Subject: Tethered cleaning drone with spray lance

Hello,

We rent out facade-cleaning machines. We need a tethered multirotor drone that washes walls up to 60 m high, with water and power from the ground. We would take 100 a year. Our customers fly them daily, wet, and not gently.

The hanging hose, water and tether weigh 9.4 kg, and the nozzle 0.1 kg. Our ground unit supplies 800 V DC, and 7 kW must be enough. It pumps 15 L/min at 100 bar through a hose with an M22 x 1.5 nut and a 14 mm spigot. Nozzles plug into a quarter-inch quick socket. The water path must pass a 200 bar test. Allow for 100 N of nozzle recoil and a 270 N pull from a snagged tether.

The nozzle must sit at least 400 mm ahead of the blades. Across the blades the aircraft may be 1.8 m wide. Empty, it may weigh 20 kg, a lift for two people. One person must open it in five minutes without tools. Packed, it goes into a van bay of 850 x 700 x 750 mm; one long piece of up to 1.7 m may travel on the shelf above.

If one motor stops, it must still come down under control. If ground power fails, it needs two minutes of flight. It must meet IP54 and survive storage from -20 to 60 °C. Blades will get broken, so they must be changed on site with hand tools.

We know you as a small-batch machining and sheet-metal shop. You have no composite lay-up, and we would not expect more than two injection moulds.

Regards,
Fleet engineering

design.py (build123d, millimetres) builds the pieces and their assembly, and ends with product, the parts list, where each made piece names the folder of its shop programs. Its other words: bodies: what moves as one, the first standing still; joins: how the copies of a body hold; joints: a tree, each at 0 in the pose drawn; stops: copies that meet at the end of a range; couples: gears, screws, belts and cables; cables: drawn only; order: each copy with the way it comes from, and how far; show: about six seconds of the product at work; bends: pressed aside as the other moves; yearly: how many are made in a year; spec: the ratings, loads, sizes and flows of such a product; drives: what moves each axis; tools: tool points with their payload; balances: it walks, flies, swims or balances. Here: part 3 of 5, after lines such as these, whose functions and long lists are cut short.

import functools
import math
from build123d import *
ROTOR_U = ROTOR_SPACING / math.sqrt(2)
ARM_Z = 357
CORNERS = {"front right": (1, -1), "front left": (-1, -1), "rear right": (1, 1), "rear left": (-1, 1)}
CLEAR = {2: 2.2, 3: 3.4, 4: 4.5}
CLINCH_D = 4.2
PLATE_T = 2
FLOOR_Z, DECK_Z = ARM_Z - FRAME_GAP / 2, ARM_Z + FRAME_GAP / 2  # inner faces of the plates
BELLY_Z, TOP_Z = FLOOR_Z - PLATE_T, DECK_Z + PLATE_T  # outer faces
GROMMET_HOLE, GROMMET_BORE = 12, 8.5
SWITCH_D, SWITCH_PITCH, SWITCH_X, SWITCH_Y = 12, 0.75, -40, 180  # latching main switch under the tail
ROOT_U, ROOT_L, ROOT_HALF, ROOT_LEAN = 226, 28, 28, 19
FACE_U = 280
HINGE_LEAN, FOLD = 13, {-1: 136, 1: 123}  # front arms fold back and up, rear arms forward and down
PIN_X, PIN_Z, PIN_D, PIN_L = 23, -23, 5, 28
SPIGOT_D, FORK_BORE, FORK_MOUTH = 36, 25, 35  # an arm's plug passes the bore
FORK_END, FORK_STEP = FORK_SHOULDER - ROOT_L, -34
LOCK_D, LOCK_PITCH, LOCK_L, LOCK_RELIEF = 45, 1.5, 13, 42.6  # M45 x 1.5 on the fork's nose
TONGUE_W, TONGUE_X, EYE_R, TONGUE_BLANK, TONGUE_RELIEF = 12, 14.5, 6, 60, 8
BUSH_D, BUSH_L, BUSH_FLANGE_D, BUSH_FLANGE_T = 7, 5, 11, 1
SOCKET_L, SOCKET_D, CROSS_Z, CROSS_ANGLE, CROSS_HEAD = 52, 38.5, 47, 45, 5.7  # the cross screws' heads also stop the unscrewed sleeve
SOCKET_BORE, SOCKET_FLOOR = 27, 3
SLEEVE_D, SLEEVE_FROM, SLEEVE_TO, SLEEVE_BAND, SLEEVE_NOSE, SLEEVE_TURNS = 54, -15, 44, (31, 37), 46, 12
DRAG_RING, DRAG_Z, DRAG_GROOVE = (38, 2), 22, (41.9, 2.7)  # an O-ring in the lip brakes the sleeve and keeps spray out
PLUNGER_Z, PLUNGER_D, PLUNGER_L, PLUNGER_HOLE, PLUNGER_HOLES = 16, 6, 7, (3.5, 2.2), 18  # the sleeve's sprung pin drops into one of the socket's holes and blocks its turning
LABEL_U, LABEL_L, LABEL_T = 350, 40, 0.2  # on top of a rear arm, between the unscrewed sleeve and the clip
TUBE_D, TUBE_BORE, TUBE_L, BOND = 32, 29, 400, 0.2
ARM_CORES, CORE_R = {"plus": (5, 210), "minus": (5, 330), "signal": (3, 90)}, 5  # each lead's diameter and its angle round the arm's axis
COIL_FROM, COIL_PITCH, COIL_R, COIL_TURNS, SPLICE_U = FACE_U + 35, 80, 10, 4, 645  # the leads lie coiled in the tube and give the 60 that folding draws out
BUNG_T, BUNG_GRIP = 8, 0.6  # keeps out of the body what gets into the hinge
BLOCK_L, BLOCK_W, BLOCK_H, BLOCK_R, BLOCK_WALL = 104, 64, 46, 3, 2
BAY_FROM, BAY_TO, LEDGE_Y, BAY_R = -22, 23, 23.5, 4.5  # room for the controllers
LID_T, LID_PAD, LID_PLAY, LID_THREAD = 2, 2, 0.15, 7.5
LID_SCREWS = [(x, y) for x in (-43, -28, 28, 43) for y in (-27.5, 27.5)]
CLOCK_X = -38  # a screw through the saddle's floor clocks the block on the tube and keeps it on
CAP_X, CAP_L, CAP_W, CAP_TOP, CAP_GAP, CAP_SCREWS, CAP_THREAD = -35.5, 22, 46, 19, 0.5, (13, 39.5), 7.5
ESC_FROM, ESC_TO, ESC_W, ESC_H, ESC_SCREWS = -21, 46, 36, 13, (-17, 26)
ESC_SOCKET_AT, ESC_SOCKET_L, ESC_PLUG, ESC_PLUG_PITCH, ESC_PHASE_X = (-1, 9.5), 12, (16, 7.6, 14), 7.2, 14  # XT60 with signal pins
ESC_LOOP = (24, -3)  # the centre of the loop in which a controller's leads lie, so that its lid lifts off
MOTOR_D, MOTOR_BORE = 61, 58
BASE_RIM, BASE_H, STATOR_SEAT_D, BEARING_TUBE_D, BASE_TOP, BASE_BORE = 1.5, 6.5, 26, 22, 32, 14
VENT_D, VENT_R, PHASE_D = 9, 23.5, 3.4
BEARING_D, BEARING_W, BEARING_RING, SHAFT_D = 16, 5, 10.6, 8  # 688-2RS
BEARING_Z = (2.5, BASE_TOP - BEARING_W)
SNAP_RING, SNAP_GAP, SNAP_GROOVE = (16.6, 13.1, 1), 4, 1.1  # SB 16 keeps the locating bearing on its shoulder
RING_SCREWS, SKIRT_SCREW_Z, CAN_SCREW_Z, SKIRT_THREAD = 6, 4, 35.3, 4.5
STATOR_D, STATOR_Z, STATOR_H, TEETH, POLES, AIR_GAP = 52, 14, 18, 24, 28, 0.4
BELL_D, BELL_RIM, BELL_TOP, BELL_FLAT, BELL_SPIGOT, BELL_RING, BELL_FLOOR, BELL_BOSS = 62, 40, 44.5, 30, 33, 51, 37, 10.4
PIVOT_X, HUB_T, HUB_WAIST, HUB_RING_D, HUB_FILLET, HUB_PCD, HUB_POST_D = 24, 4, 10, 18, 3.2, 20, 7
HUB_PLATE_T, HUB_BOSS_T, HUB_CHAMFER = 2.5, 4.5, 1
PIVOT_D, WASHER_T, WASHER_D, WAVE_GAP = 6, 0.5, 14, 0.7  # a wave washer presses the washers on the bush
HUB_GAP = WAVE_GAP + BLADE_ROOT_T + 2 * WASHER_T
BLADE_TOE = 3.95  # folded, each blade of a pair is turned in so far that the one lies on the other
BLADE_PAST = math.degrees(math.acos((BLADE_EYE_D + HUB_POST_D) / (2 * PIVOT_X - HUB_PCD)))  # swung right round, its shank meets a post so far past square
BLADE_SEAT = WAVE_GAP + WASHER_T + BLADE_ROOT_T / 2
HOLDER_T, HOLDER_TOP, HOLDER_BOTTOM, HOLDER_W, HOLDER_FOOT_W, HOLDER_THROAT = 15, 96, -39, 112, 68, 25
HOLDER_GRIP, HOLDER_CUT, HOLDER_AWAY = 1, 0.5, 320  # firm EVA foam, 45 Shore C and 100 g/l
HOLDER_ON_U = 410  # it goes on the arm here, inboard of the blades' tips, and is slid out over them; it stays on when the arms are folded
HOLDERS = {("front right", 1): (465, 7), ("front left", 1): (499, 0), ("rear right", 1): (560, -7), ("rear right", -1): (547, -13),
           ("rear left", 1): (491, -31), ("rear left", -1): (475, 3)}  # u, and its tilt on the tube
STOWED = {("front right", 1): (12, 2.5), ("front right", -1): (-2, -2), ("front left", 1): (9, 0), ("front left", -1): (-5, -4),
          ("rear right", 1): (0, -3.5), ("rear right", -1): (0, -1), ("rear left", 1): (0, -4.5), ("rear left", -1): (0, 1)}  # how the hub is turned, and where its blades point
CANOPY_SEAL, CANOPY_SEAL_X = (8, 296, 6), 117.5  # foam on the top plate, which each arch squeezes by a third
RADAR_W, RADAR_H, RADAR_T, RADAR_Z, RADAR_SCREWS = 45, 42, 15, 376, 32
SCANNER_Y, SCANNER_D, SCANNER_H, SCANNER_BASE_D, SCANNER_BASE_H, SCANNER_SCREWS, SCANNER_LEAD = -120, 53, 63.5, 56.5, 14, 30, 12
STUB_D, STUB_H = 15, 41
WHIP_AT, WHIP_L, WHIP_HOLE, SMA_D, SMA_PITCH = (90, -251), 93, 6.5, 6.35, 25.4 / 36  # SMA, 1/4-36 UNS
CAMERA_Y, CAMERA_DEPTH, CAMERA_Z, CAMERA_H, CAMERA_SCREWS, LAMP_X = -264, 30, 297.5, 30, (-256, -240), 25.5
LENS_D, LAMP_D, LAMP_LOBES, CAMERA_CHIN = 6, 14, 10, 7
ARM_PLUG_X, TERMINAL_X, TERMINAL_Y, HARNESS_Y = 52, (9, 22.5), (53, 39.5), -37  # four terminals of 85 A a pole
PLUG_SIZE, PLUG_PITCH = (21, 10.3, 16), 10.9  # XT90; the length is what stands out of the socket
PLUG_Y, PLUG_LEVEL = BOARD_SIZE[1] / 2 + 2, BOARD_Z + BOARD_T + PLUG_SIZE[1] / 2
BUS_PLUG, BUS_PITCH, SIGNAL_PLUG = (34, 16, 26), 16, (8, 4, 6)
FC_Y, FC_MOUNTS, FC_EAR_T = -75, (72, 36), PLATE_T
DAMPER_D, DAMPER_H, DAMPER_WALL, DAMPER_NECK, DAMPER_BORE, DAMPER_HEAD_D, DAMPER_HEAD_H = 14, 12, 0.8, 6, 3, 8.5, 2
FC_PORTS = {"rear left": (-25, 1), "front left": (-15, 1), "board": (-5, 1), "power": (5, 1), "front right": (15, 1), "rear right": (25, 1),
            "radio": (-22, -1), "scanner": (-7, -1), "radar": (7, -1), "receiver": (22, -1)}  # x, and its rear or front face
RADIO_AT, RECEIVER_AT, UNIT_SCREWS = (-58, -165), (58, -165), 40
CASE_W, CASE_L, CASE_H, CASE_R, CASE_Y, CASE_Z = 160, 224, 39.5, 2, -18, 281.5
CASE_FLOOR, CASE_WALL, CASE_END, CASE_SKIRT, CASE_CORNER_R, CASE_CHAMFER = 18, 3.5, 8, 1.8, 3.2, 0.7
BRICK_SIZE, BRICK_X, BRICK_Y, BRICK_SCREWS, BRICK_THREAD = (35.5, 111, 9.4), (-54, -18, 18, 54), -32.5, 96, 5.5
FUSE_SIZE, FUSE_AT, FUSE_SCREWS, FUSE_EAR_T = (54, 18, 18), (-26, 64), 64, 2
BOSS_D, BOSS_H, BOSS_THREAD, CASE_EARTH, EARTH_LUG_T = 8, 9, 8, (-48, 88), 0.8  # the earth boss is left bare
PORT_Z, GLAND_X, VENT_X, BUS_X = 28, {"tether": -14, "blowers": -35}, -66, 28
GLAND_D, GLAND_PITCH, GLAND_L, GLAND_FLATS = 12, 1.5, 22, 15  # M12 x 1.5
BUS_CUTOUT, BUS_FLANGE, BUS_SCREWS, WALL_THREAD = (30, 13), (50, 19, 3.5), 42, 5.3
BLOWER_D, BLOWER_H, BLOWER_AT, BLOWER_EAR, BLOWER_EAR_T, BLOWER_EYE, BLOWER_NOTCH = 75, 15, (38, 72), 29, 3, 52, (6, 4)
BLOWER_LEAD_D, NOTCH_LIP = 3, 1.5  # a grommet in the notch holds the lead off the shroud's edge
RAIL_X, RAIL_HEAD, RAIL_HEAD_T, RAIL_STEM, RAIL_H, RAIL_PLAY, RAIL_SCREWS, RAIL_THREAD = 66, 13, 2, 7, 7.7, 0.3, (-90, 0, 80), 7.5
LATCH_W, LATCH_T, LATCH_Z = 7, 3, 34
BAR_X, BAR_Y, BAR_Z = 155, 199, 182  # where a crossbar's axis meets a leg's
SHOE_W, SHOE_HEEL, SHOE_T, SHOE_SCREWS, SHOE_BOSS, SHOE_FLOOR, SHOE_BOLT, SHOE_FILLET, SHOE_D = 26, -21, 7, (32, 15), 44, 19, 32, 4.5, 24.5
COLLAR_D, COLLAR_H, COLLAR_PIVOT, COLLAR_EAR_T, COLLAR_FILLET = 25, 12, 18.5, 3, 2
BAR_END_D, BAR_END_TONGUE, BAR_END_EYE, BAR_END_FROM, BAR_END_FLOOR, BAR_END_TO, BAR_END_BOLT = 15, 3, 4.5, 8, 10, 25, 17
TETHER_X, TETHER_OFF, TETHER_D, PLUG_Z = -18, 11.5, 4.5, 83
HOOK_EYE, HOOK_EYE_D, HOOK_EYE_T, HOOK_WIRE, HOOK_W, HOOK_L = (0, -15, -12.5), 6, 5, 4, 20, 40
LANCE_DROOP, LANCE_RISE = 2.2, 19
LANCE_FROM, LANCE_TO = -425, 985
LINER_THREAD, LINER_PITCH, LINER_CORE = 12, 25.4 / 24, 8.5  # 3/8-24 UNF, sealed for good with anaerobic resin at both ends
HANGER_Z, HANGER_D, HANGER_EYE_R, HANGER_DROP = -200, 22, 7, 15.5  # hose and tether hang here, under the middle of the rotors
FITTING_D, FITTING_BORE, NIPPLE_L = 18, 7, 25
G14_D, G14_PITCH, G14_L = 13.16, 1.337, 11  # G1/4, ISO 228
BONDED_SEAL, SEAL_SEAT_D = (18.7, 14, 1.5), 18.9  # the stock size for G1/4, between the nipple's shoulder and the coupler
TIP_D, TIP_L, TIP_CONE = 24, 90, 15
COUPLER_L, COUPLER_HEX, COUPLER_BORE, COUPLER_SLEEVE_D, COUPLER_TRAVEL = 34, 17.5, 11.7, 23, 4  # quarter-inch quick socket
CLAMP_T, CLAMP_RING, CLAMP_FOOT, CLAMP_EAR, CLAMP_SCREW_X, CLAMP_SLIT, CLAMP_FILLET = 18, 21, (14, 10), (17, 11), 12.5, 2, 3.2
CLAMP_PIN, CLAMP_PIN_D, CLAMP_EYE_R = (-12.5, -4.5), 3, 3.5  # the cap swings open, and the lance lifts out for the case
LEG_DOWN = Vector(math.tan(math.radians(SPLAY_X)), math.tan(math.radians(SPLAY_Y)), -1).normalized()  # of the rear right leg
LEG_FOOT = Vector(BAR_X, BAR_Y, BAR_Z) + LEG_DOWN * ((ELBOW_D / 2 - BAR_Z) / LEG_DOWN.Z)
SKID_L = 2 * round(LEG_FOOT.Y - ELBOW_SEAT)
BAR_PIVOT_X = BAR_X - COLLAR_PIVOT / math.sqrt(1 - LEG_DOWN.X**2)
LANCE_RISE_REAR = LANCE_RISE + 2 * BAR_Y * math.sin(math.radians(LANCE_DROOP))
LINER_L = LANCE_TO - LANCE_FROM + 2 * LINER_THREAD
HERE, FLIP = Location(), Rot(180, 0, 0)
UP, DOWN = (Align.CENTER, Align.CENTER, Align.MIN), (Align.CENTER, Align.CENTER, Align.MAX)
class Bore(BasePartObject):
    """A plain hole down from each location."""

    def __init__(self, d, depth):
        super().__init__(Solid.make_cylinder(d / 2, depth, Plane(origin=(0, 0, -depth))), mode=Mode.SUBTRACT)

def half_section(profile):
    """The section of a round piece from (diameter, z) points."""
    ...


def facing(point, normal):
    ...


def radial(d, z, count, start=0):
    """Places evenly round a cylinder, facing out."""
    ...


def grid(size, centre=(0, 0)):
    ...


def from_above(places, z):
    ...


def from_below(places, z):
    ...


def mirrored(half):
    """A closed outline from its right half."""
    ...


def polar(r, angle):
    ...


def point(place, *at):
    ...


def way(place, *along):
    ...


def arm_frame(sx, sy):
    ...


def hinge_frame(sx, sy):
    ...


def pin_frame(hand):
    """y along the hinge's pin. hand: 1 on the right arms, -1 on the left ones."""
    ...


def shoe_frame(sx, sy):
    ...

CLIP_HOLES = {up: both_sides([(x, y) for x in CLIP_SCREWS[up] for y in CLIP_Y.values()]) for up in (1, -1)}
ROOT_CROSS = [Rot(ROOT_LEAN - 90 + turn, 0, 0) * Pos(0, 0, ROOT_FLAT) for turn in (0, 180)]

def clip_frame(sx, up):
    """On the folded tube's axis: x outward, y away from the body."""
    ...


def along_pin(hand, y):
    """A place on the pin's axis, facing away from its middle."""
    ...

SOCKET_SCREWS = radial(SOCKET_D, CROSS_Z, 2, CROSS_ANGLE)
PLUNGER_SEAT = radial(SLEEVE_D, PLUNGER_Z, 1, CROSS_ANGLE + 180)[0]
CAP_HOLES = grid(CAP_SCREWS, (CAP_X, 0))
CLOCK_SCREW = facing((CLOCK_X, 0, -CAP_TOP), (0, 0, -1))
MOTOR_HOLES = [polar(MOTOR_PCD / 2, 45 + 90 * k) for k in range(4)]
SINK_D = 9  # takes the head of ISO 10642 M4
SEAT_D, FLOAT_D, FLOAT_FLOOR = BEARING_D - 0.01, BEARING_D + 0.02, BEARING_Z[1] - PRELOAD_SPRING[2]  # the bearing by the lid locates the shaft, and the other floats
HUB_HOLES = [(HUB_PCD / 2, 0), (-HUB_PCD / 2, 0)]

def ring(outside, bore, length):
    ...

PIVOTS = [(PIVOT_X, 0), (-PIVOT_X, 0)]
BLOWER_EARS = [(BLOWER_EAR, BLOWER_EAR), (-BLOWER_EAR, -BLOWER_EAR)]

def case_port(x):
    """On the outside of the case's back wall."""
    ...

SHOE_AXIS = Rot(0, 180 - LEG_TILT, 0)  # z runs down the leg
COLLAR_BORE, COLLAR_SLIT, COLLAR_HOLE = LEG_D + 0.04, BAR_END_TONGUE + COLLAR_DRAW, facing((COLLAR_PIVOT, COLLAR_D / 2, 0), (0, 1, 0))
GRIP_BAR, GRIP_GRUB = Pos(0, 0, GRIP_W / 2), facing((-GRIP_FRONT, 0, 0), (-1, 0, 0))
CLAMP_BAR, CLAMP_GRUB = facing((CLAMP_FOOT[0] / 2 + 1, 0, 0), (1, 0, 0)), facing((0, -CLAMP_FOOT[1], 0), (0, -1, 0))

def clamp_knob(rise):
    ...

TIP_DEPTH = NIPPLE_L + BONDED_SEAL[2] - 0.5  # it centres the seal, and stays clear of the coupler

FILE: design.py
# ================================================================ bought parts
HEADS = {"ISO4762": {3: (5.5, 3, 2.5), 4: (7, 4, 3)}, "ISO7380": {3: (5.7, 1.65, 2), 4: (7.6, 2.2, 2.5), 5: (9.5, 2.75, 3)}, "ISO7045": {2: (4, 1.6, 0)}, "TAPPING": {2.9: (5.5, 2.4, 0)}, "ISO10642": {4: (SINK_D, 0, 2.5)}}  # across, high, key


def make_screw(standard, d, length):
    across, high, key = HEADS[standard][d]
    shank = [(0, -length), (0.78 * d, -length), (d, 0.12 * d - length)]
    head = {"ISO4762": [(d, 0), (across, 0), (across, 0.9 * high), (across - 0.2 * high, high)], "ISO10642": [(d, (d - across) / 2), (across, 0)],
            "ISO7380": [(d, 0), (across, 0), (across, 0.15 * high), (0.9 * across, 0.42 * high), (0.7 * across, 0.78 * high), (0.45 * across, high)]}
    with BuildPart() as screw:
        revolve(half_section([*shank, *head.get(standard, [(d, 0), (across, 0), (across, 0.45 * high), (0.62 * across, high)]), (0, high)]), Axis.Z)
        with BuildSketch(Plane.XY.offset(high)):
            if key:
                RegularPolygon(key / 2, 6, major_radius=False)
            else:
                Rectangle(0.5 * across, 0.13 * across)
                Rectangle(0.13 * across, 0.5 * across)
        extrude(amount=-0.4 * d, mode=Mode.SUBTRACT)
    return screw.part


def make_lock_nut(d):
    flats, body, high = {3: (5.5, 2.4, 4), 4: (7, 3.2, 5)}[d]
    with BuildPart() as nut:
        with BuildSketch():
            RegularPolygon(flats / 2, 6, major_radius=False)
        extrude(amount=body)
        Cylinder(0.45 * flats, high, align=UP)
        Cylinder(d / 2, high, align=UP, mode=Mode.SUBTRACT)
    return nut.part


def make_turned(profile):
    with BuildPart() as piece:
        revolve(half_section(profile), Axis.Z)
    return piece.part


def make_clinch_nut():
    return make_turned([(3, -0.9), (CLINCH_D, -0.9), (CLINCH_D, 0), (6.3, 0), (6.3, 1.5), (3, 1.5)])


def make_dowel(d, length):
    return make_turned([(0, 0), (0.8 * d, 0), (d, 0.1 * d), (d, length - 0.1 * d), (0.8 * d, length), (0, length)])


def make_hinge_bush():
    return make_turned([(PIN_D + 0.05, -BUSH_L), (BUSH_D + 0.02, -BUSH_L), (BUSH_D + 0.02, 0), (BUSH_FLANGE_D, 0), (BUSH_FLANGE_D, BUSH_FLANGE_T), (PIN_D + 0.05, BUSH_FLANGE_T)])


def make_grommet():
    return make_turned([(GROMMET_BORE, -1.5), (15, -1.5), (15, 0), (GROMMET_HOLE, 0), (GROMMET_HOLE, PLATE_T), (15, PLATE_T), (15, PLATE_T + 1.5), (GROMMET_BORE, PLATE_T + 1.5)])


def make_lead_bush():
    """Lines the phase leads' way through lid and motor base."""
    bore, lid = VENT_D - 1.3, LID_T + LID_PAD
    return make_turned([(bore, -0.8), (VENT_D + 1.5, -0.8), (VENT_D + 1.5, 0), (VENT_D - 0.1, 0), (VENT_D - 0.1, lid + BASE_H), (bore, lid + BASE_H)])


def make_notch_grommet():
    """Its lips straddle the case's skirt, and the shroud shuts it in from below."""
    width, height = BLOWER_NOTCH
    length = CASE_SKIRT + 2 * NOTCH_LIP
    with BuildPart() as grommet:
        Box(width, length, height, align=UP)
        with GridLocations(0, CASE_SKIRT + NOTCH_LIP, 1, 2):
            Box(width + 2 * NOTCH_LIP, NOTCH_LIP, height + NOTCH_LIP, align=UP)
        with BuildSketch(Plane.XZ):
            with Locations((0, height / 2)):
                Circle(BLOWER_LEAD_D / 2)
        extrude(amount=length / 2, both=True, mode=Mode.SUBTRACT)
    return grommet.part


def make_cable_bung():
    with BuildPart() as bung:
        with BuildSketch():
            Circle((FORK_BORE + BUNG_GRIP) / 2)
            for d, angle in ARM_CORES.values():
                with Locations(polar(CORE_R, angle)):
                    Circle(d / 2, mode=Mode.SUBTRACT)
        extrude(amount=BUNG_T)
    return bung.part


def make_gland():
    """z = 0 is the wall's outer face."""
    with BuildPart() as gland:
        with BuildSketch():
            RegularPolygon(GLAND_FLATS / 2, 6, major_radius=False)
        extrude(amount=3.5)
        revolve(half_section([(0, -PANEL_THREAD), (GLAND_D, -PANEL_THREAD), (GLAND_D, 5.5), (16.5, 5.5), (16.5, GLAND_L - 6), (GLAND_D, GLAND_L), (0, GLAND_L)]), Axis.Z)
        Cylinder(3.5, 2 * GLAND_L, mode=Mode.SUBTRACT)
    return gland.part


def make_earth_lug():
    with BuildPart() as lug:
        with BuildSketch():
            Circle(4)
            Rectangle(3, 8, align=(Align.CENTER, Align.MIN))
            Circle(2.15, mode=Mode.SUBTRACT)
        extrude(amount=EARTH_LUG_T)
    return lug.part


def make_o_ring(bore, cord):
    with BuildPart() as seal:
        Torus((bore + cord) / 2, cord / 2)
    return seal.part

def make_index_plunger():
    """z from the socket's surface. Its pin is drawn pulled out by the knob, as it is when the sleeve is turned."""
    top = PLUNGER_L + 0.6
    return make_turned([(0, 0.1), (3, 0.1), (3, 0.6), (PLUNGER_D - 0.8, 0.6), (PLUNGER_D, 1), (PLUNGER_D, top), (3, top), (3, top + 2), (9, top + 2), (9, top + 7.4), (8, top + 7.9), (0, top + 7.9)])


def make_case_vent():
    """z = 0 is the wall's outer face."""
    with BuildPart() as vent:
        with BuildSketch():
            RegularPolygon(GLAND_FLATS / 2, 6, major_radius=False)
        extrude(amount=5)
        Cylinder(GLAND_D / 2, PANEL_THREAD, align=DOWN)
    return vent.part


def make_bus_socket():
    """z = 0 is the wall's outer face."""
    with BuildPart() as socket:
        with BuildSketch():
            RectangleRounded(*BUS_FLANGE[:2], 3)
            with GridLocations(BUS_SCREWS, 0, 2, 1):
                Circle(CLEAR[3] / 2, mode=Mode.SUBTRACT)
        extrude(amount=BUS_FLANGE[2])
        with BuildSketch():
            RectangleRounded(BUS_CUTOUT[0] - 0.4, BUS_CUTOUT[1] - 0.4, CASE_CORNER_R)
        extrude(amount=-2 * CASE_END)
    return socket.part


def make_converter_brick():
    with BuildPart() as brick:
        add(boxed_unit(BRICK_SIZE, ()))
        with Locations(*[(0, s * BRICK_SCREWS / 2, BRICK_SIZE[2]) for s in (1, -1)]):
            Bore(CLEAR[3], BRICK_SIZE[2])
    return brick.part


def make_fuse_holder(size, screws):
    """The holder's ears lie beyond the cartridge's ends."""
    with BuildPart() as holder:
        add(boxed_unit(size, ()))
        with BuildSketch(Plane.XY.offset(BOSS_H)):
            SlotCenterToCenter(screws, BOSS_D)
            with GridLocations(screws, 0, 2, 1):
                Circle(CLEAR[3] / 2, mode=Mode.SUBTRACT)
        extrude(amount=FUSE_EAR_T)
    return holder.part


def make_blower():
    """It draws air in from below and blows it toward -y."""
    r = BLOWER_D / 2
    with BuildPart() as blower:
        with BuildSketch():
            Circle(r)
            Rectangle(r, r, align=(Align.MIN, Align.MAX))
        extrude(amount=BLOWER_H)
        with BuildSketch():
            SlotCenterPoint((0, 0), BLOWER_EARS[0], 8)
            with Locations(*BLOWER_EARS):
                Circle(CLEAR[3] / 2, mode=Mode.SUBTRACT)
        extrude(amount=BLOWER_EAR_T)
        Cylinder(BLOWER_EYE / 2, BLOWER_H - 1.5, align=UP, mode=Mode.SUBTRACT)
        with Locations((1.5, 0, 1.5)):
            Box(r - 3, r, BLOWER_H - 3, align=(Align.MIN, Align.MAX, Align.MIN), mode=Mode.SUBTRACT)
    return blower.part


def make_canopy_seal():
    with BuildPart() as strip:
        Box(*CANOPY_SEAL, align=UP)
    return strip.part


CLOCK_HOLES = [radial(TUBE_D, ROTOR_U + CLOCK_X - FACE_U - SOCKET_FLOOR, 1, s * (90 - HINGE_LEAN))[0] for s in (1, -1)]  # one lies underneath on a right arm, the other on a left one


def make_arm_tube():
    with BuildPart() as tube:
        add(ring(TUBE_D, TUBE_BORE, TUBE_L))
        with Locations(*radial(TUBE_D, CROSS_Z - SOCKET_FLOOR, 2, CROSS_ANGLE), *CLOCK_HOLES):
            Bore(3.1, 4)
    return tube.part


def make_arm_label():
    """It lies a third of the way round the tube, and x points at its middle."""
    with BuildPart() as label:
        add(ring(TUBE_D + 2 * LABEL_T, TUBE_D, LABEL_L))
        with Locations((TUBE_D / 4, 0, 0)):
            Box(TUBE_D, 2 * TUBE_D, 3 * LABEL_L, align=(Align.MIN, Align.CENTER, Align.CENTER), mode=Mode.INTERSECT)
    return label.part


def make_bearing_outer():
    return make_turned([(BEARING_RING + 0.1, 0.3), (BEARING_D - 2, 0.3), (BEARING_D - 2, 0), (BEARING_D, 0), (BEARING_D, BEARING_W), (BEARING_D - 2, BEARING_W), (BEARING_D - 2, BEARING_W - 0.3), (BEARING_RING + 0.1, BEARING_W - 0.3)])


def make_snap_ring():
    with BuildPart() as snap:
        add(ring(*SNAP_RING))
        Box(BEARING_D, SNAP_GAP, BEARING_W, align=(Align.MIN, Align.CENTER, Align.CENTER), mode=Mode.SUBTRACT)
    return snap.part


def make_stator():
    with BuildPart() as stator:
        with BuildSketch():
            Circle(STATOR_D / 2)
            Circle(STATOR_D / 2 - 1.2, mode=Mode.SUBTRACT)
            with PolarLocations(STATOR_D / 2, TEETH, 180 / TEETH):
                Rectangle(4, 1.6, mode=Mode.SUBTRACT)
            with PolarLocations(STATOR_D / 2 - 0.6, TEETH):
                Rectangle(11, 2.2, align=(Align.MAX, Align.CENTER))
            Circle(15)
            Circle(BEARING_TUBE_D / 2, mode=Mode.SUBTRACT)
        extrude(amount=STATOR_H)
    return stator.part


def make_winding():
    """A coil round each tooth, and the ring of links under them."""
    with BuildPart() as winding:
        with BuildSketch():
            with PolarLocations(0, TEETH):
                Polygon((15.5, -1.8), (24, -2.8), (24, 2.8), (15.5, 1.8), align=None)
        extrude(amount=STATOR_H + 2.5)
        with BuildSketch():
            with PolarLocations(20, TEETH):
                Rectangle(12, 2.2)
        extrude(amount=STATOR_H, mode=Mode.SUBTRACT)
        with BuildSketch():
            Circle(24.5)
            Circle(15.2, mode=Mode.SUBTRACT)
        extrude(amount=-2.5)
    return winding.part


def make_magnet_ring():
    """The magnets stand in a thin locating comb."""
    with BuildPart() as magnets:
        add(ring(MOTOR_BORE - 0.06, STATOR_D + 2 * AIR_GAP, STATOR_H))
        with Locations((0, 0, 1)):
            with PolarLocations(MOTOR_BORE / 2 - 1, POLES):
                Box(6, 1, STATOR_H, align=UP, mode=Mode.SUBTRACT)
    return magnets.part


ESC_SOCKET = Location(Plane(origin=(*ESC_SOCKET_AT, -ESC_H - ESC_PLUG[1] / 2 - 0.2), x_dir=(0, 1, 0), z_dir=(1, 0, 0)))


def make_motor_controller():
    """z from its heat spreader, which lies on the lid."""
    with BuildPart() as esc:
        with BuildSketch():
            with Locations(((ESC_FROM + ESC_TO) / 2, 0)):
                RectangleRounded(ESC_TO - ESC_FROM, ESC_W, 3)
        extrude(amount=-ESC_H)
        with Locations((ESC_PHASE_X, ESC_W / 2, -ESC_H - 3.5)):
            Box(7, 10, 9, align=(Align.MIN, Align.MIN, Align.MIN))
        with Locations(ESC_SOCKET):
            Box(ESC_PLUG[0], ESC_PLUG[1] + 0.4, ESC_SOCKET_L, align=DOWN)
        with Locations(*[(x, 0, 0) for x in ESC_SCREWS]):
            Bore(CLEAR[3], ESC_H)
    return esc.part


def boxed_unit(size, holes, depth=6, corner=3):
    """A cased unit that stands on z = 0, with M3 threads in its underside."""
    with BuildPart() as unit:
        with BuildSketch():
            RectangleRounded(*size[:2], corner)
        extrude(amount=size[2])
        chamfer(unit.edges().group_by(Axis.Z)[-1], 1)
        if holes:
            with Locations(*[facing((x, y, 0), (0, 0, -1)) for x, y in holes]):
                Bore(3, depth)
    return unit.part


UNIT_TAPS = [(UNIT_SCREWS / 2, 0), (-UNIT_SCREWS / 2, 0)]
RADAR_TAPS = [(RADAR_SCREWS / 2, 14), (-RADAR_SCREWS / 2, 14)]
SCANNER_TAPS = grid((SCANNER_SCREWS, SCANNER_SCREWS))
RADIO_SIZE, RECEIVER_SIZE, FC_SIZE = (62, 50, 16), (58, 44, 14), (62, 46, 17)


def make_flight_controller():
    with BuildPart() as unit:
        with BuildSketch():
            RectangleRounded(FC_MOUNTS[0] + 10, FC_SIZE[1], 4)
            with Locations(*grid(FC_MOUNTS)):
                Circle(DAMPER_NECK / 2, mode=Mode.SUBTRACT)
        extrude(amount=FC_EAR_T)
        add(boxed_unit(FC_SIZE, ()))
        add(boxed_unit((38, 38, FC_SIZE[2] + 14), ()))
    return unit.part


def make_damper():
    """A hollow ball, whose two heads are pushed through the top plate and the flight controller's ear."""
    shoulder = DAMPER_H / 2
    head = shoulder + PLATE_T
    end = [(DAMPER_BORE, shoulder - DAMPER_WALL), (DAMPER_HEAD_D, shoulder - DAMPER_WALL), (DAMPER_HEAD_D, shoulder), (DAMPER_NECK, shoulder),
           (DAMPER_NECK, head), (DAMPER_HEAD_D, head), (DAMPER_NECK - 1, head + DAMPER_HEAD_H), (DAMPER_BORE, head + DAMPER_HEAD_H)]
    with BuildPart() as damper:
        Sphere(DAMPER_D / 2)
        Sphere(DAMPER_D / 2 - DAMPER_WALL, mode=Mode.SUBTRACT)
        Cylinder(DAMPER_D, DAMPER_H, mode=Mode.INTERSECT)
        for s in (1, -1):
            revolve(half_section([(d, s * z) for d, z in end]), Axis.Z)
    return damper.part


def make_scanner():
    with BuildPart() as scanner:
        Cylinder(SCANNER_D / 2, SCANNER_H, align=UP)
        fillet(scanner.edges().group_by(Axis.Z)[-1], 2)
        Cylinder(SCANNER_BASE_D / 2, SCANNER_BASE_H, align=UP)
        with Locations(*[facing((x, y, 0), (0, 0, -1)) for x, y in SCANNER_TAPS]):
            Bore(3, 7)
    return scanner.part


def make_stub_antenna():
    return make_turned([(0, -7), (4, -7), (4, 0), (STUB_D, 0), (STUB_D, STUB_H - 1), (STUB_D - 2, STUB_H), (0, STUB_H)])


WHIP_KNUCKLE, PANEL_THREAD, PANEL_NUT_H, TOOTHED_WASHER = -6, 8, 2, (6, 3.2, 0.4)


def make_antenna_jack():
    """SMA bulkhead jack; z = 0 is the plate's underside."""
    return make_turned([(0, -3), (8, -3), (8, 0), (SMA_D, 0), (SMA_D, PANEL_THREAD), (5, PANEL_THREAD), (5, 15), (0, 15)])


def make_panel_nut(d, flats):
    with BuildPart() as nut:
        with BuildSketch():
            RegularPolygon(flats / 2, 6, major_radius=False)
            Circle(d / 2, mode=Mode.SUBTRACT)
        extrude(amount=PANEL_NUT_H)
    return nut.part


def make_whip_antenna():
    with BuildPart() as whip:
        Sphere(3)
        Cone(2.4, 1.8, WHIP_L, align=UP)
    return whip.part


def make_camera():
    """z points forward from its back, y up."""
    half = CAMERA_H / 2
    with BuildPart() as camera:
        with BuildSketch():
            Polygon(*mirrored([(28, -half), (37, -6), (37, 4), (34, half)]), align=None)
        extrude(amount=CAMERA_DEPTH - 3)
        with BuildSketch(Plane.YZ):  # the face falls back above and below a crease through the lens
            Polygon((-half, CAMERA_DEPTH - 3 - CAMERA_CHIN), (0, CAMERA_DEPTH - 3), (half, CAMERA_DEPTH - 4), (half, CAMERA_DEPTH), (-half, CAMERA_DEPTH), align=None)
        extrude(amount=2 * LAMP_X, both=True, mode=Mode.SUBTRACT)
        with BuildSketch():
            for s in (1, -1):
                Polygon(*[(s * x, y) for x, y in ((15.5, -8), (28, -half), (37, -6), (37, 4), (35, 11.5), (15.5, 8.5))], align=None)
            Circle(5.5)
        extrude(amount=CAMERA_DEPTH)
        with Locations((0, 0, CAMERA_DEPTH)):
            Bore(LENS_D, 2)
        with Locations((LAMP_X, -1, CAMERA_DEPTH), (-LAMP_X, -1, CAMERA_DEPTH)):
            Bore(LAMP_D, 2)
            with PolarLocations(LAMP_D / 2 - 1, LAMP_LOBES):
                Bore(3.5, 1)
        with Locations(*[facing((0, half, CAMERA_Y + CAMERA_DEPTH - y), (0, 1, 0)) for y in CAMERA_SCREWS]):
            Bore(3, 6)
    return camera.part


def make_lens(d):
    return make_turned([(0, -2), (d, -2), (d, -0.5), (0.65 * d, 0.3), (0, 0.6)])


def make_safety_switch():
    """z = 0 is the plate's underside, and the button points down."""
    return make_turned([(0, -3), (9, -3), (9, -1.5), (15, -1.5), (15, 0), (SWITCH_D, 0), (SWITCH_D, PANEL_THREAD), (10, PANEL_THREAD), (10, 20), (0, 20)])


LATCH_SPAN = BELLY_Z - RAIL_H / 2 - CASE_Z - LATCH_Z


def make_converter_latch():
    with BuildPart() as latch:
        with BuildSketch():
            with Locations((0, -6)):
                RectangleRounded(LATCH_W, LATCH_SPAN + 9.5, 1, align=(Align.CENTER, Align.MIN))
            with Locations((0, 0), (0, LATCH_SPAN)):
                Circle(CLEAR[3] / 2, mode=Mode.SUBTRACT)
        extrude(amount=LATCH_T)
        with Locations((0, LATCH_SPAN / 2, 0), (0, -4.5, 0)):
            Box(LATCH_W - 1, 2.5, LATCH_T + 3, align=UP)
    return latch.part


def make_tether_plug():
    """It hangs from z = 0."""
    return make_turned([(0, 0), (10, 0), (17.5, -4), (17.5, -12.4), (15.5, -12.4), (15.5, -25.6), (18, -25.6), (18, -39), (15, -39), (15, -43), (12, -43), (12, -35), (0, -35)])


def make_plug(size):
    """z points out of the socket. Plus lies at -x, and the bevels on the minus side key it."""
    with BuildPart() as plug:
        with BuildSketch() as section:
            Rectangle(*size[:2])
            chamfer(section.vertices().group_by(Axis.X)[-1], round(0.3 * size[1]))
        extrude(amount=size[2])
    return plug.part


def make_plug_ring():
    return ring(18, 15.5, 13)


def make_snap_hook():
    """It hangs along -y from the middle of its wire."""
    with BuildPart() as hook:
        with BuildSketch(mode=Mode.PRIVATE) as path:
            SlotOverall(HOOK_L - HOOK_WIRE, HOOK_W - HOOK_WIRE, rotation=90, align=(Align.MAX, Align.CENTER))
        with BuildSketch(Plane.YZ):
            Circle(HOOK_WIRE / 2)
        sweep(path=path.wire())
    return hook.part


def make_thumb_screw():
    return make_turned([(0, -11), (3.2, -11), (4, -10.5), (4, 0), (6, 0), (6, 8), (9, 8), (9, 14.5), (8, 15), (0, 15)])


BALL_Z, BALL_R, BALL_D, BALLS = COUPLER_L - 7, 6.5, 3.2, 6
COUPLER_NECK = (10, COUPLER_L - 2)


def make_coupler_body():
    with BuildPart() as body:
        with BuildSketch():
            RegularPolygon(COUPLER_HEX / 2, 6, major_radius=False, rotation=30)
        extrude(amount=COUPLER_NECK[0])
        revolve(half_section([(0, 0), (17, 0), (17, COUPLER_NECK[1]), (18.5, COUPLER_NECK[1]), (18.5, COUPLER_L - 0.5), (17.5, COUPLER_L), (0, COUPLER_L)]), Axis.Z)
        revolve(half_section([(0, 0), (G14_D, 0), (G14_D, G14_L), (FITTING_BORE, G14_L), (FITTING_BORE, 15), (COUPLER_BORE, 15), (COUPLER_BORE, COUPLER_L - 1), (COUPLER_BORE + 2, COUPLER_L), (0, COUPLER_L)]), Axis.Z, mode=Mode.SUBTRACT)
        with Locations(*radial(2 * BALL_R, BALL_Z, BALLS, 30)):
            Sphere(BALL_D / 2 + 0.02, mode=Mode.SUBTRACT)
    return body.part


def make_coupler_sleeve():
    start, end, d = COUPLER_NECK[0] + COUPLER_TRAVEL, COUPLER_NECK[1], COUPLER_SLEEVE_D
    return make_turned([(17.1, start), (d - 2, start), (d, start + 1), (d, start + 5), (d - 2.5, start + 7), (d - 2.5, end - 7), (d, end - 5), (d, end - 1), (d - 2, end), (17.1, end)])


def make_coupler_ball():
    with BuildPart() as ball:
        Sphere(BALL_D / 2)
    return ball.part


# ================================================================ where each copy sits, what it moves with, and the order of fitting
PLACES, BODIES = {}, {"frame": []}
JOINS, JOINTS, STOPS, COUPLES, DRIVES, BENDS, CABLES = [], [], [], [], [], [], []
SPREAD = {}  # each blade's angle in flight
POLES_OF_A_PLUG = (("red", "plus", -1), ("black", "minus", 1), ("white", "signal", 0))  # colour, core, and its side of the plug


def copy(piece, place, body="frame"):
    PLACES.setdefault(piece, []).append(place)
    name = f"{piece}-{len(PLACES[piece])}"
    BODIES.setdefault(body, []).append(name)
    return name


def put(names, place=HERE, along=(0, 0, 1), travel=40):
    return {"put": names if isinstance(names, list) else [names], "from": way(place, *along), "travel": travel}


def group(name, steps, place=HERE, along=(0, 0, 1), travel=60):
    return [{"group": name, "steps": steps}, put("@" + name, place, along, travel)]


def drive_in(piece, places, body="frame", travel=20, onto=None):
    """Steps for screws, nuts and the like, each along its own axis; those that go the same way share a step."""
    steps = {}
    for place in places:
        name = copy(piece, place, body)
        steps.setdefault(way(place, 0, 0, 1), put([], place, travel=travel))["put"].append(name)
        if onto:
            JOINS.append([name, *onto])
    return list(steps.values())


def cable(d, colour, *stations):
    """stations: (body, frame, point, direction), the last two in that frame."""
    CABLES.append({"d": d, "finish": colour + " rubber", "through": [[body, point(place, *at), way(place, *along)] for body, place, at, along in stations]})


def lead(d, colour, *stations):
    """A cable on the centre frame: (point, direction) pairs."""
    cable(d, colour, *[("frame", HERE, at, along) for at, along in stations])


def plug_frame(x, sy):
    return Location(Plane(origin=(x, sy * PLUG_Y, PLUG_LEVEL), x_dir=(-sy, 0, 0), z_dir=(0, sy, 0)))


def fc_port(name):
    x, sy = FC_PORTS[name]
    return Location(Plane(origin=(x, FC_Y + sy * FC_SIZE[1] / 2, TOP_Z + DAMPER_H + 9), x_dir=(-sy, 0, 0), z_dir=(0, sy, 0)))


def from_port(name):
    """Where a lead leaves its plug on the flight controller."""
    return point(fc_port(name), 0, 0, SIGNAL_PLUG[2]), way(fc_port(name), 0, 0, 1)


def motor_frame(corner, up):
    return arm_frame(*CORNERS[corner]) * Pos(ROTOR_U, 0, 0) * (HERE if up > 0 else FLIP) * Pos(0, 0, BLOCK_H / 2 + LID_T)


def rotor_name(corner, up):
    return f"{corner} {'upper' if up > 0 else 'lower'} rotor"


def spin(corner, up):
    """1: anticlockwise from above. The two rotors of a pair turn opposite ways."""
    sx, sy = CORNERS[corner]
    return -sx * sy * up


def stowed(corner, up):
    """The frames of a rotor's hub and of its folded pair of blades, with y toward the body."""
    sx, sy = CORNERS[corner]
    return [motor_frame(corner, up) * Rot(0, 0, 90 + sx * sy * up * angle) for angle in STOWED[corner, up]]


def handed(piece, sx):
    return piece if sx > 0 else f"{piece} left"


def splice(corner, core):
    """Where one of an arm's leads forks, near the tube's end."""
    return f"{corner} arm", arm_frame(*CORNERS[corner]), (SPLICE_U, *polar(CORE_R, ARM_CORES[core][1])), (1, 0, 0)


def fit_motor(corner, up):
    """A motor and its controller on their lid."""
    at, arm, rotor = motor_frame(corner, up), f"{corner} arm", rotor_name(corner, up)
    bell_at = stowed(corner, up)[0]
    base, stator, winding = copy("Motor base", at, arm), copy("Stator core", at * Pos(0, 0, STATOR_Z), arm), copy("Stator winding", at * Pos(0, 0, STATOR_Z), arm)
    bearings = [[copy("Bearing outer ring", at * Pos(0, 0, z), arm), copy("Bearing inner ring", at * Pos(0, 0, z), rotor)] for z in BEARING_Z]
    cap, shaft, can, magnets = copy("Bell cap", bell_at, rotor), copy("Rotor shaft", bell_at, rotor), copy("Rotor can", bell_at, rotor), copy("Magnet ring", bell_at * Pos(0, 0, STATOR_Z), rotor)
    JOINS.extend([[stator, base, "glue"], [magnets, can, "glue"], [shaft, cap, "press"], [bearings[0][0], base, "press"]])
    JOINTS.append({"name": rotor, "type": "hinge", "on": arm, "moves": rotor, "at": point(at, 0, 0, BASE_TOP / 2), "axis": (0, 0, spin(corner, up))})
    DRIVES.append({"joint": rotor, "by": [stator, magnets], "rated": 1.4, "peak": 2.5, "speed": 40200, "brake": False})  # 6700 rpm, at which a pair lifts 130 N
    bell = [put(cap), put(shaft, at, travel=50), put(can, at, (0, 0, -1)), *drive_in("Pan screw M2x5", [bell_at * p for p in radial(MOTOR_D, CAN_SCREW_Z, RING_SCREWS)], rotor, 8), put(magnets, at, (0, 0, -1))]
    motor = [put(base), put(bearings[0], at, (0, 0, -1), 15), *drive_in("Snap ring", [at * Pos(0, 0, BEARING_Z[0]) * FLIP], arm), put(copy("Bearing spacer", at * Pos(0, 0, BEARING_Z[0] + BEARING_W), rotor), at),
             *drive_in("Preload spring", [at * Pos(0, 0, FLOAT_FLOOR)], arm), put(bearings[1], at, travel=10), put([stator, winding], at),
             put(copy("Motor skirt", at, arm), at), *drive_in("Pan screw M2x5", [at * p for p in radial(MOTOR_D, SKIRT_SCREW_Z, RING_SCREWS)], arm, 8),
             *group(f"{rotor} bell", bell, at), *drive_in("Washer M5", [bell_at * Pos(0, 0, BEARING_Z[0]) * FLIP], rotor),
             *drive_in("Button screw M5x10", [bell_at * Pos(0, 0, BEARING_Z[0] - 1) * FLIP], rotor, onto=(shaft, "glue"))]  # it carries the lift, and is set with retaining compound
    inside = -LID_T - LID_PAD
    esc = at * Pos(0, 0, inside)
    plate, bush = copy("Motor lid", at, arm), copy("Lead bush", at * Pos(0, VENT_R, inside), arm)
    JOINS.append([bush, plate, "glue"])  # silicone, which also shuts the bush round the leads
    lid = [put(plate), put(bush, at, (0, 0, -1)), *group(f"{rotor} motor", motor, at), *drive_in("Countersunk screw M4x10", [at * p for p in from_below(MOTOR_HOLES, inside)], arm),
           put(copy("Motor controller", esc, arm), at, (0, 0, -1)), *drive_in("Button screw M3x16", [esc * p for p in from_below([(x, 0) for x in ESC_SCREWS], -ESC_H)], arm),
           *drive_in("Controller plug", [esc * ESC_SOCKET], arm, 9)]
    for (dx, dy), z in ((polar(2, -30), -14.5), (polar(2, 90), -15.5), (polar(2, 210), -18.2)):
        cable(PHASE_D, "black", (arm, at, (ESC_PHASE_X, VENT_R + dy, z), (-1, 0, 0)), (arm, at, (dx, VENT_R + dy, inside), (0, 0, 1)), (arm, at, (dx, VENT_R + dy, STATOR_Z - 2.5), (0, 0, 1)))
    (x, y), level = ESC_LOOP, ESC_SOCKET.position.Z
    for colour, core, pole in POLES_OF_A_PLUG:  # each controller has its own tail from the arm's leads, and a keyed plug
        r = ESC_SOCKET_AT[1] + pole * ESC_PLUG_PITCH / 2 - y
        loop = [((BAY_FROM + 2, -5.5 - 3 * pole), (1, 0)), ((x - 12, y - r), (1, 0)), ((x, y - r), (1, 0)), ((x + r, y), (0, 1)), ((x, y + r), (-1, 0))]
        cable(3.5 if pole else 2, colour, splice(corner, core), *[(arm, esc, (*p, level), (*d, 0)) for p, d in loop], (arm, esc * ESC_SOCKET, (pole * ESC_PLUG_PITCH / 2, 0, ESC_PLUG[2]), (0, 0, -1)))
    return [*group(f"{rotor} lid", lid, at), *drive_in("Cap screw M3x8", [at * p for p in from_above(LID_SCREWS, 0)], arm)]


def fit_propeller(corner, up):
    """Both blades lie folded toward the body. They are paired by weight, and each rotor is balanced before it flies."""
    rotor, (bell, pair) = rotor_name(corner, up), stowed(corner, up)
    at = bell * Pos(0, 0, BELL_TOP)
    hub, plate_at, blades = copy("Propeller hub", at, rotor), at * Pos(0, 0, HUB_T + HUB_GAP), {}
    steps = [put(hub, at)]
    for letter, (x, _) in zip("ab", PIVOTS[::-spin(corner, up)]):  # the second blade overlaps the first
        pivot, name = at * Pos(x, 0, HUB_T), f"{rotor} blade {letter}"
        middle, along = point(pivot, 0, 0, BLADE_SEAT), Vector(way(pair, *polar(1, 90 + math.copysign(BLADE_TOE, x)), 0))
        blade_at = Location(Plane(origin=middle, x_dir=along, z_dir=(0, 0, 1)))
        blade, bush = copy("Blade CCW" if spin(corner, up) > 0 else "Blade CW", blade_at, name), copy("Blade bush", blade_at, name)
        JOINS.append([blade, bush, "overmould"])
        washers = [copy("Friction washer", pivot * Pos(0, 0, z), rotor) for z in (WAVE_GAP, HUB_GAP - WASHER_T)]
        steps += [put(copy("Pivot sleeve", pivot, rotor), at), put(copy("Wave washer M6", pivot, rotor), at), put(washers[0], at), *group(name, [put(bush), put(blade, at)], at), put(washers[1], at)]
        blades[name], SPREAD[name] = blade, round(along.get_angle(Vector(way(at, x, 0, 0))), 1)
        end = round(SPREAD[name] + 90 + BLADE_PAST, 1)
        JOINTS.append({"name": name, "type": "hinge", "on": rotor, "moves": name, "at": middle, "axis": way(at, 0, 0, -x), "range": [0, end], "holds_by": [washers[1], bush]})
        STOPS.append({"joint": name, "at": end, "between": [blade, hub]})
    STOPS.extend({"joint": name, "at": 0, "between": list(blades.values())} for name in blades)
    return [*steps, put(copy("Hub plate", plate_at, rotor), at), *drive_in("Button screw M4x18", [plate_at * p for p in from_above(PIVOTS, HUB_BOSS_T)], rotor),
            *drive_in("Button screw M3x22", [plate_at * p for p in from_above(HUB_HOLES, HUB_PLATE_T)], rotor, 30)]


def fit_clips():
    """They stand on the bottom plate's tabs; the top plate is screwed onto them later."""
    steps = []
    for k, (corner, (sx, sy)) in enumerate(CORNERS.items(), 1):
        level, at = "Upper" if sy < 0 else "Lower", clip_frame(sx, -sy)
        clip, cord = copy(f"{level} clip {corner.split()[1]}", at), copy(f"{level} clip cord", at)
        JOINS.append([cord, clip, "glue"])
        BENDS.append([cord, f"Arm tube-{k}"])
        steps += group(f"{corner} clip", [put(clip), put(cord, at, (1, 0, 0))], at, (1, 0, 0))
    return [*steps, *drive_in("Tapping screw 2.9x9.5", from_below(CLIP_HOLES[-1], BELLY_Z))]


def fit_root(corner):
    sx, sy = CORNERS[corner]
    block, hinge = arm_frame(sx, sy) * Pos(ROOT_U, 0, 0) * Rot(0, 0, 90 - 90 * sx), hinge_frame(sx, sy)
    return group(f"{corner} root", [put(copy("Root block", block)), put(copy(handed("Hinge fork", sx), hinge), hinge), *drive_in("Button screw M4x14", [block * p for p in ROOT_CROSS])])


def fit_arm(corner):
    """The arm's plug is fed through the fork into the open body; then the split bung goes in round the leads."""
    sx, sy = CORNERS[corner]
    arm, lock, hinge, block = f"{corner} arm", f"{corner} lock", hinge_frame(sx, sy), arm_frame(sx, sy) * Pos(ROTOR_U, 0, 0)
    fork, clip = f"{handed('Hinge fork', sx)}-{1 if sy < 0 else 2}", f"{'Upper' if sy < 0 else 'Lower'} clip {'right' if sx > 0 else 'left'}-1"
    socket, tube, sleeve = copy(handed("Hinge socket", sx), hinge, arm), copy("Arm tube", hinge * Pos(0, 0, SOCKET_FLOOR) * Rot(0, 0, 90 - 90 * sy), arm), copy("Lock sleeve", hinge, lock)
    housing, cap, pin = copy("Motor block", block, arm), copy("Clamp cap", block * Pos(CAP_X, 0, 0), arm), copy("Hinge pin", hinge * along_pin(sx, -PIN_L / 2) * FLIP)
    JOINS.extend([[tube, socket, "glue"], [tube, housing, "glue"], [tube, cap, "clamp"], [pin, fork, "press"]])
    JOINTS.append({"name": arm, "type": "hinge", "on": "frame", "moves": arm, "at": point(hinge, PIN_X, 0, PIN_Z), "axis": way(hinge * pin_frame(sx), 0, 1, 0), "range": [0, FOLD[sy]],
                   "after": {f"{lock}.turn": 360 * SLEEVE_TURNS}, "holds_by": [sleeve, fork]})  # they hold it open; folded, its weight leans it into its clip, whose lining grips it
    JOINTS.append({"name": lock, "type": "turn-slide", "on": arm, "moves": lock, "at": point(hinge, 0, 0, 0), "axis": way(hinge, 0, 0, 1),
                   "range": {"turn": [0, 360 * SLEEVE_TURNS], "slide": [0, LOCK_PITCH * SLEEVE_TURNS]}})  # the nut rides on the arm, and the fork's thread leads it
    COUPLES.append({"follows": f"{lock}.slide", "drive": f"{lock}.turn", "ratio": LOCK_PITCH / 360, "between": [sleeve, fork]})
    nut = [put(sleeve), put(copy("O-ring 38x2", hinge * Pos(0, 0, DRAG_Z), lock), hinge)]
    steps = [put(socket), *drive_in("Hinge bush", [hinge * along_pin(sx, s * TONGUE_W / 2) for s in (1, -1)], arm, 10, (socket, "press")), put(tube, hinge, travel=60),
             *group(lock, nut, hinge, travel=TUBE_L + 30), *drive_in("Index plunger", [hinge * PLUNGER_SEAT * Pos(0, 0, (SOCKET_D - SLEEVE_D) / 2)], lock), *drive_in("Button screw M3x5", [hinge * p for p in SOCKET_SCREWS], arm)]
    STOPS.extend([{"joint": arm, "at": 0, "between": [socket, fork]}, {"joint": arm, "at": FOLD[sy], "between": [tube, clip]}, {"joint": f"{lock}.turn", "at": 0, "between": [sleeve, socket]},
                  {"joint": f"{lock}.turn", "at": 360 * SLEEVE_TURNS, "between": [sleeve, steps[-1]["put"][0]]}])
    steps += [put(housing, hinge), *drive_in("Button screw M3x5", [block * CLOCK_SCREW], arm), put(cap, block), *drive_in("Button screw M3x25", [block * p for p in from_above(CAP_HOLES, CAP_TOP)], arm, 30),
              *fit_motor(corner, 1), *fit_motor(corner, -1)]
    if sy > 0:  # unlocked, a rear arm swings down, and its label warns of that
        label_at = arm_frame(sx, sy) * Location(Plane(origin=(LABEL_U, 0, 0), x_dir=(0, 0, 1), z_dir=(1, 0, 0)))
        label = copy("Arm label", label_at, arm)
        JOINS.append([label, tube, "glue"])
        steps.append(put(label, label_at, (1, 0, 0)))
    along, plug_at = arm_frame(sx, sy), plug_frame(sx * ARM_PLUG_X, sy)
    for colour, core, pole in POLES_OF_A_PLUG:
        d, angle = ARM_CORES[core]
        t, z = polar(CORE_R, angle)
        coil = [(arm, along, (COIL_FROM + COIL_PITCH * k / 4, *polar(COIL_R, angle + 90 * k)), (COIL_PITCH, *polar(2 * math.pi * COIL_R, angle + 90 * k + 90))) for k in range(1, 4 * COIL_TURNS)]
        start = [("frame", plug_at, (pole * PLUG_PITCH / 2, 0, PLUG_SIZE[2]), (0, 0, 1))] if pole else signal_start(corner)
        cable(d, colour, *start, *[("frame", along, (u, t, z), (1, 0, 0)) for u in (170, FACE_U + FORK_STEP)], (arm, along, (FACE_U + 10, t, z), (1, 0, 0)), *coil, splice(corner, core))
    bung_at = along * Location(Plane(origin=(FACE_U + FORK_END + 1 + BUNG_T, 0, 0), x_dir=(0, -1, 0), z_dir=(-1, 0, 0)))
    return [*group(arm, steps, hinge), put(pin, hinge * pin_frame(sx), (0, sx, 0), 45), *drive_in("Cable bung", [bung_at], onto=(fork, "press")), *drive_in("Power plug", [plug_at], travel=15)]


def signal_start(corner):
    """From the flight controller down through the top plate."""
    (sx, sy), ((x, y, z), out) = CORNERS[corner], from_port(corner)
    stations = [((x, y, z), out), ((x, y + 17, DECK_Z), (0, 0, -1)), ((x + sx * 22, y + 17, ARM_Z + 8), (sx, 0, 0)), ((sx * 78, sy * 70, ARM_Z + 6), (sx * 0.3, sy, 0))]
    return [("frame", HERE, at, along) for at, along in stations]

def fit_holders():
    steps = []
    for (corner, up), (u, tilt) in HOLDERS.items():
        (sx, sy), (across, down) = CORNERS[corner], polar(1, tilt)
        arm, name = arm_frame(sx, sy), f"{corner} {'upper' if up > 0 else 'lower'} holder"
        place = arm * Location(Plane(origin=(u, 0, 0), x_dir=(0, -sx * sy * across, -up * down), z_dir=(-sx * sy * up, 0, 0))) * Pos(0, 0, -HOLDER_T / 2)
        JOINTS.append({"name": name, "type": "slide", "on": f"{corner} arm", "moves": name, "at": point(arm, u, 0, 0), "axis": way(place, -1, 0, 0), "range": [0, HOLDER_AWAY], "loose": True})
        steps.append({"put": [copy("Blade holder", place, name)], "path": [[(HOLDER_ON_U - u) * v for v in way(arm, 1, 0, 0)], [HOLDER_W * v for v in way(place, -1, 0, 0)]]})
    return steps


def fit_gear():
    """Two hoops and two crossbars, which go under the body as one."""
    hoops, bars = {}, {}
    for sx in (1, -1):
        skid = copy("Skid", facing((sx * LEG_FOOT.X, -SKID_L / 2, LEG_FOOT.Z), (0, 1, 0)))
        hoops[sx] = [put(skid)]
        for sy in (-1, 1):
            down, foot, shoe_at = Vector(sx * LEG_DOWN.X, sy * LEG_DOWN.Y, LEG_DOWN.Z), (sx * LEG_FOOT.X, sy * LEG_FOOT.Y, LEG_FOOT.Z), shoe_frame(sx, sy)
            leg_at, inward = shoe_at * SHOE_AXIS, Vector(-sx, 0, 0)
            collar_at = Location(Plane(origin=(sx * BAR_X, sy * BAR_Y, BAR_Z), x_dir=inward - down * down.dot(inward), z_dir=down))
            collar_at *= Pos(0, 0, (Vector(sx * BAR_PIVOT_X, sy * BAR_Y, BAR_Z) - collar_at.position).dot(down))
            elbow = copy("Elbow", Location(Plane(origin=foot, x_dir=(0, -sy, 0), z_dir=Vector(0, -sy, 0).cross(-down))))
            leg, collar = copy("Leg", leg_at * Pos(0, 0, SHOE_FLOOR)), copy("Leg collar", collar_at)
            JOINS.extend([[elbow, skid, "glue"], [elbow, leg, "glue"], [collar, leg, "clamp"]])
            hoops[sx] += [put(elbow, along=(0, sy, 0)), put(leg, leg_at, (0, 0, -1), 60), put(collar, leg_at, (0, 0, -1), 200), put(copy("Leg socket", shoe_at), leg_at, (0, 0, -1)),
                          *bolt("Button screw M4x32", "Lock nut M4", leg_at * Pos(0, 0, SHOE_BOLT), SHOE_D)]
            bars.setdefault(sy, {})[sx] = collar_at
    steps, pivots = [], []
    for sy, collars in bars.items():
        normal = Vector(way(collars[1], 0, 1, 0))
        normal *= -math.copysign(1, normal.Y)  # the bolts' heads face forward
        bar_frame = lambda x, sx: Location(Plane(origin=(x, sy * BAR_Y, BAR_Z), x_dir=normal.cross(Vector(-sx, 0, 0)), z_dir=(-sx, 0, 0)))
        bar, clamp_at = copy("Crossbar", bar_frame(0, 1)), clamp_frame(sy)
        build = [put(bar), put(copy("Lance clamp front" if sy < 0 else "Lance clamp rear", clamp_at), along=(1, 0, 0), travel=BAR_X),
                 *drive_in("Set screw M4x4", [clamp_at * CLAMP_GRUB])]
        if sy > 0:
            grip, hook = copy("Tether clamp", TETHER_GRIP), copy("Snap hook", TETHER_GRIP * Pos(HOOK_EYE))
            JOINS.append([hook, grip, "linked"])
            build += [put([grip, hook], along=(-1, 0, 0), travel=BAR_X), *drive_in("Set screw M4x4", [TETHER_GRIP * GRIP_GRUB])]
        for sx in (1, -1):
            end_at = bar_frame(sx * BAR_PIVOT_X, sx)
            build += [put(copy("Bar end", end_at), along=(sx, 0, 0)), *bolt("Button screw M3x20", "Lock nut M3", end_at * Pos(0, 0, BAR_END_BOLT), BAR_END_D)]
            pivots += bolt("Button screw M3x16", "Lock nut M3", end_at, COLLAR_SLIT + 2 * COLLAR_EAR_T)
        steps += group(f"{'front' if sy < 0 else 'rear'} crossbar", build, along=(-1, 0, 0), travel=30)
    return group("landing gear", [*group("right hoop", hoops[1]), *steps, *group("left hoop", hoops[-1], along=(-1, 0, 0)), *pivots], along=(0, 0, -1))


def bolt(screw, nut, place, grip):
    """A screw and its nut along y of that place."""
    return [*drive_in(screw, [place * facing((0, grip / 2, 0), (0, 1, 0))], travel=grip + 10), *drive_in(nut, [place * facing((0, -grip / 2, 0), (0, -1, 0))], travel=10)]


def clamp_frame(sy):
    return Pos(0, sy * BAR_Y, BAR_Z) * Rot(90 + LANCE_DROOP, 0, 0)


LANCE = clamp_frame(-1) * Pos(0, LANCE_RISE, 0)
COUPLER = LANCE * Pos(0, 0, LANCE_TO + NIPPLE_L + BONDED_SEAL[2])
INLET = LANCE * Pos(0, 0, LANCE_FROM) * FLIP
HOSE_HOOK = LANCE * Pos(0, -HANGER_DROP, HANGER_Z + HOOK_EYE_T / 2) * Rot(0, 90, 0)
TETHER_GRIP = Location(Plane(origin=(TETHER_X, BAR_Y, BAR_Z), x_dir=(0, 1, 0), z_dir=(1, 0, 0)))
CASE = Pos(0, CASE_Y, CASE_Z)
CASE_PLUG = CASE * case_port(BUS_X) * Pos(0, 0, BUS_FLANGE[2])


def fit_lance():
    liner, tube, inlet = copy("Lance liner", LANCE * Pos(0, 0, LANCE_FROM - LINER_THREAD)), copy("Lance tube", LANCE * Pos(0, 0, LANCE_FROM)), copy("Inlet union", INLET)
    nipple, tip = copy("Outlet nipple", LANCE * Pos(0, 0, LANCE_TO)), copy("Tip sleeve", LANCE * Pos(0, 0, LANCE_TO + TIP_DEPTH))
    hanger, hook = copy("Hose hanger", LANCE * Pos(0, 0, HANGER_Z)), copy("Snap hook", HOSE_HOOK)
    body, sleeve = copy("Coupler body", COUPLER), copy("Coupler sleeve", COUPLER, "coupler sleeve")
    balls = [copy("Coupler ball", COUPLER * p) for p in radial(2 * BALL_R, BALL_Z, BALLS, 30)]
    JOINS.extend([[tip, nipple, "glue"], [inlet, tube, "glue"], [hanger, tube, "glue"], [hook, hanger, "linked"]])
    JOINTS.append({"name": "coupler sleeve", "type": "slide", "on": "frame", "moves": "coupler sleeve", "at": point(COUPLER, 0, 0, BALL_Z), "axis": way(LANCE, 0, 0, -1), "range": [0, COUPLER_TRAVEL], "holds_by": [sleeve, body]})
    STOPS.extend({"joint": "coupler sleeve", "at": end, "between": [sleeve, body]} for end in (0, COUPLER_TRAVEL))
    lance = [put(liner), put(tube, LANCE, travel=LINER_L), put(nipple, LANCE), put(tip, LANCE, (0, 0, -1), LINER_L + TIP_L), put([hanger, hook], LANCE, (0, 0, -1), 300), put(inlet, INLET),
             put(copy("Bonded seal", LANCE * Pos(0, 0, LANCE_TO + NIPPLE_L)), LANCE), put([body, sleeve, *balls], LANCE)]
    steps = [{"group": "lance", "steps": lance}, {"put": ["@lance"], "path": [[35 * v for v in way(LANCE, 0, 1, 0)], [40, 0, 0], [LINER_L * v for v in way(LANCE, 0, 0, -1)]]}]
    for end, sy, rise in (("front", -1, LANCE_RISE), ("rear", 1, LANCE_RISE_REAR)):
        at, clamp = clamp_frame(sy) * Pos(0, rise, 0), f"Lance clamp {end}-1"
        cap = copy("Lance cap" if sy < 0 else "Lance cap black", at)
        JOINS.extend([[tube, clamp, "clamp"], [tube, cap, "clamp"]])
        steps += [put(cap, at, (0, 1, 0), 20), *drive_in("Cap pin", [at * Pos(*CLAMP_PIN, -CLAMP_T / 2)], onto=(clamp, "press")), *drive_in("Thumb screw", [at * clamp_knob(0)])]
    return steps


def earth_stud(screw, place):
    """Steps for two toothed lugs under a screw's head."""
    return [*[put(copy("Earth lug", place * Pos(0, 0, k * EARTH_LUG_T) * Rot(0, 0, 270 - 90 * k))) for k in (0, 1)], *drive_in(screw, [place * Pos(0, 0, 2 * EARTH_LUG_T)])]
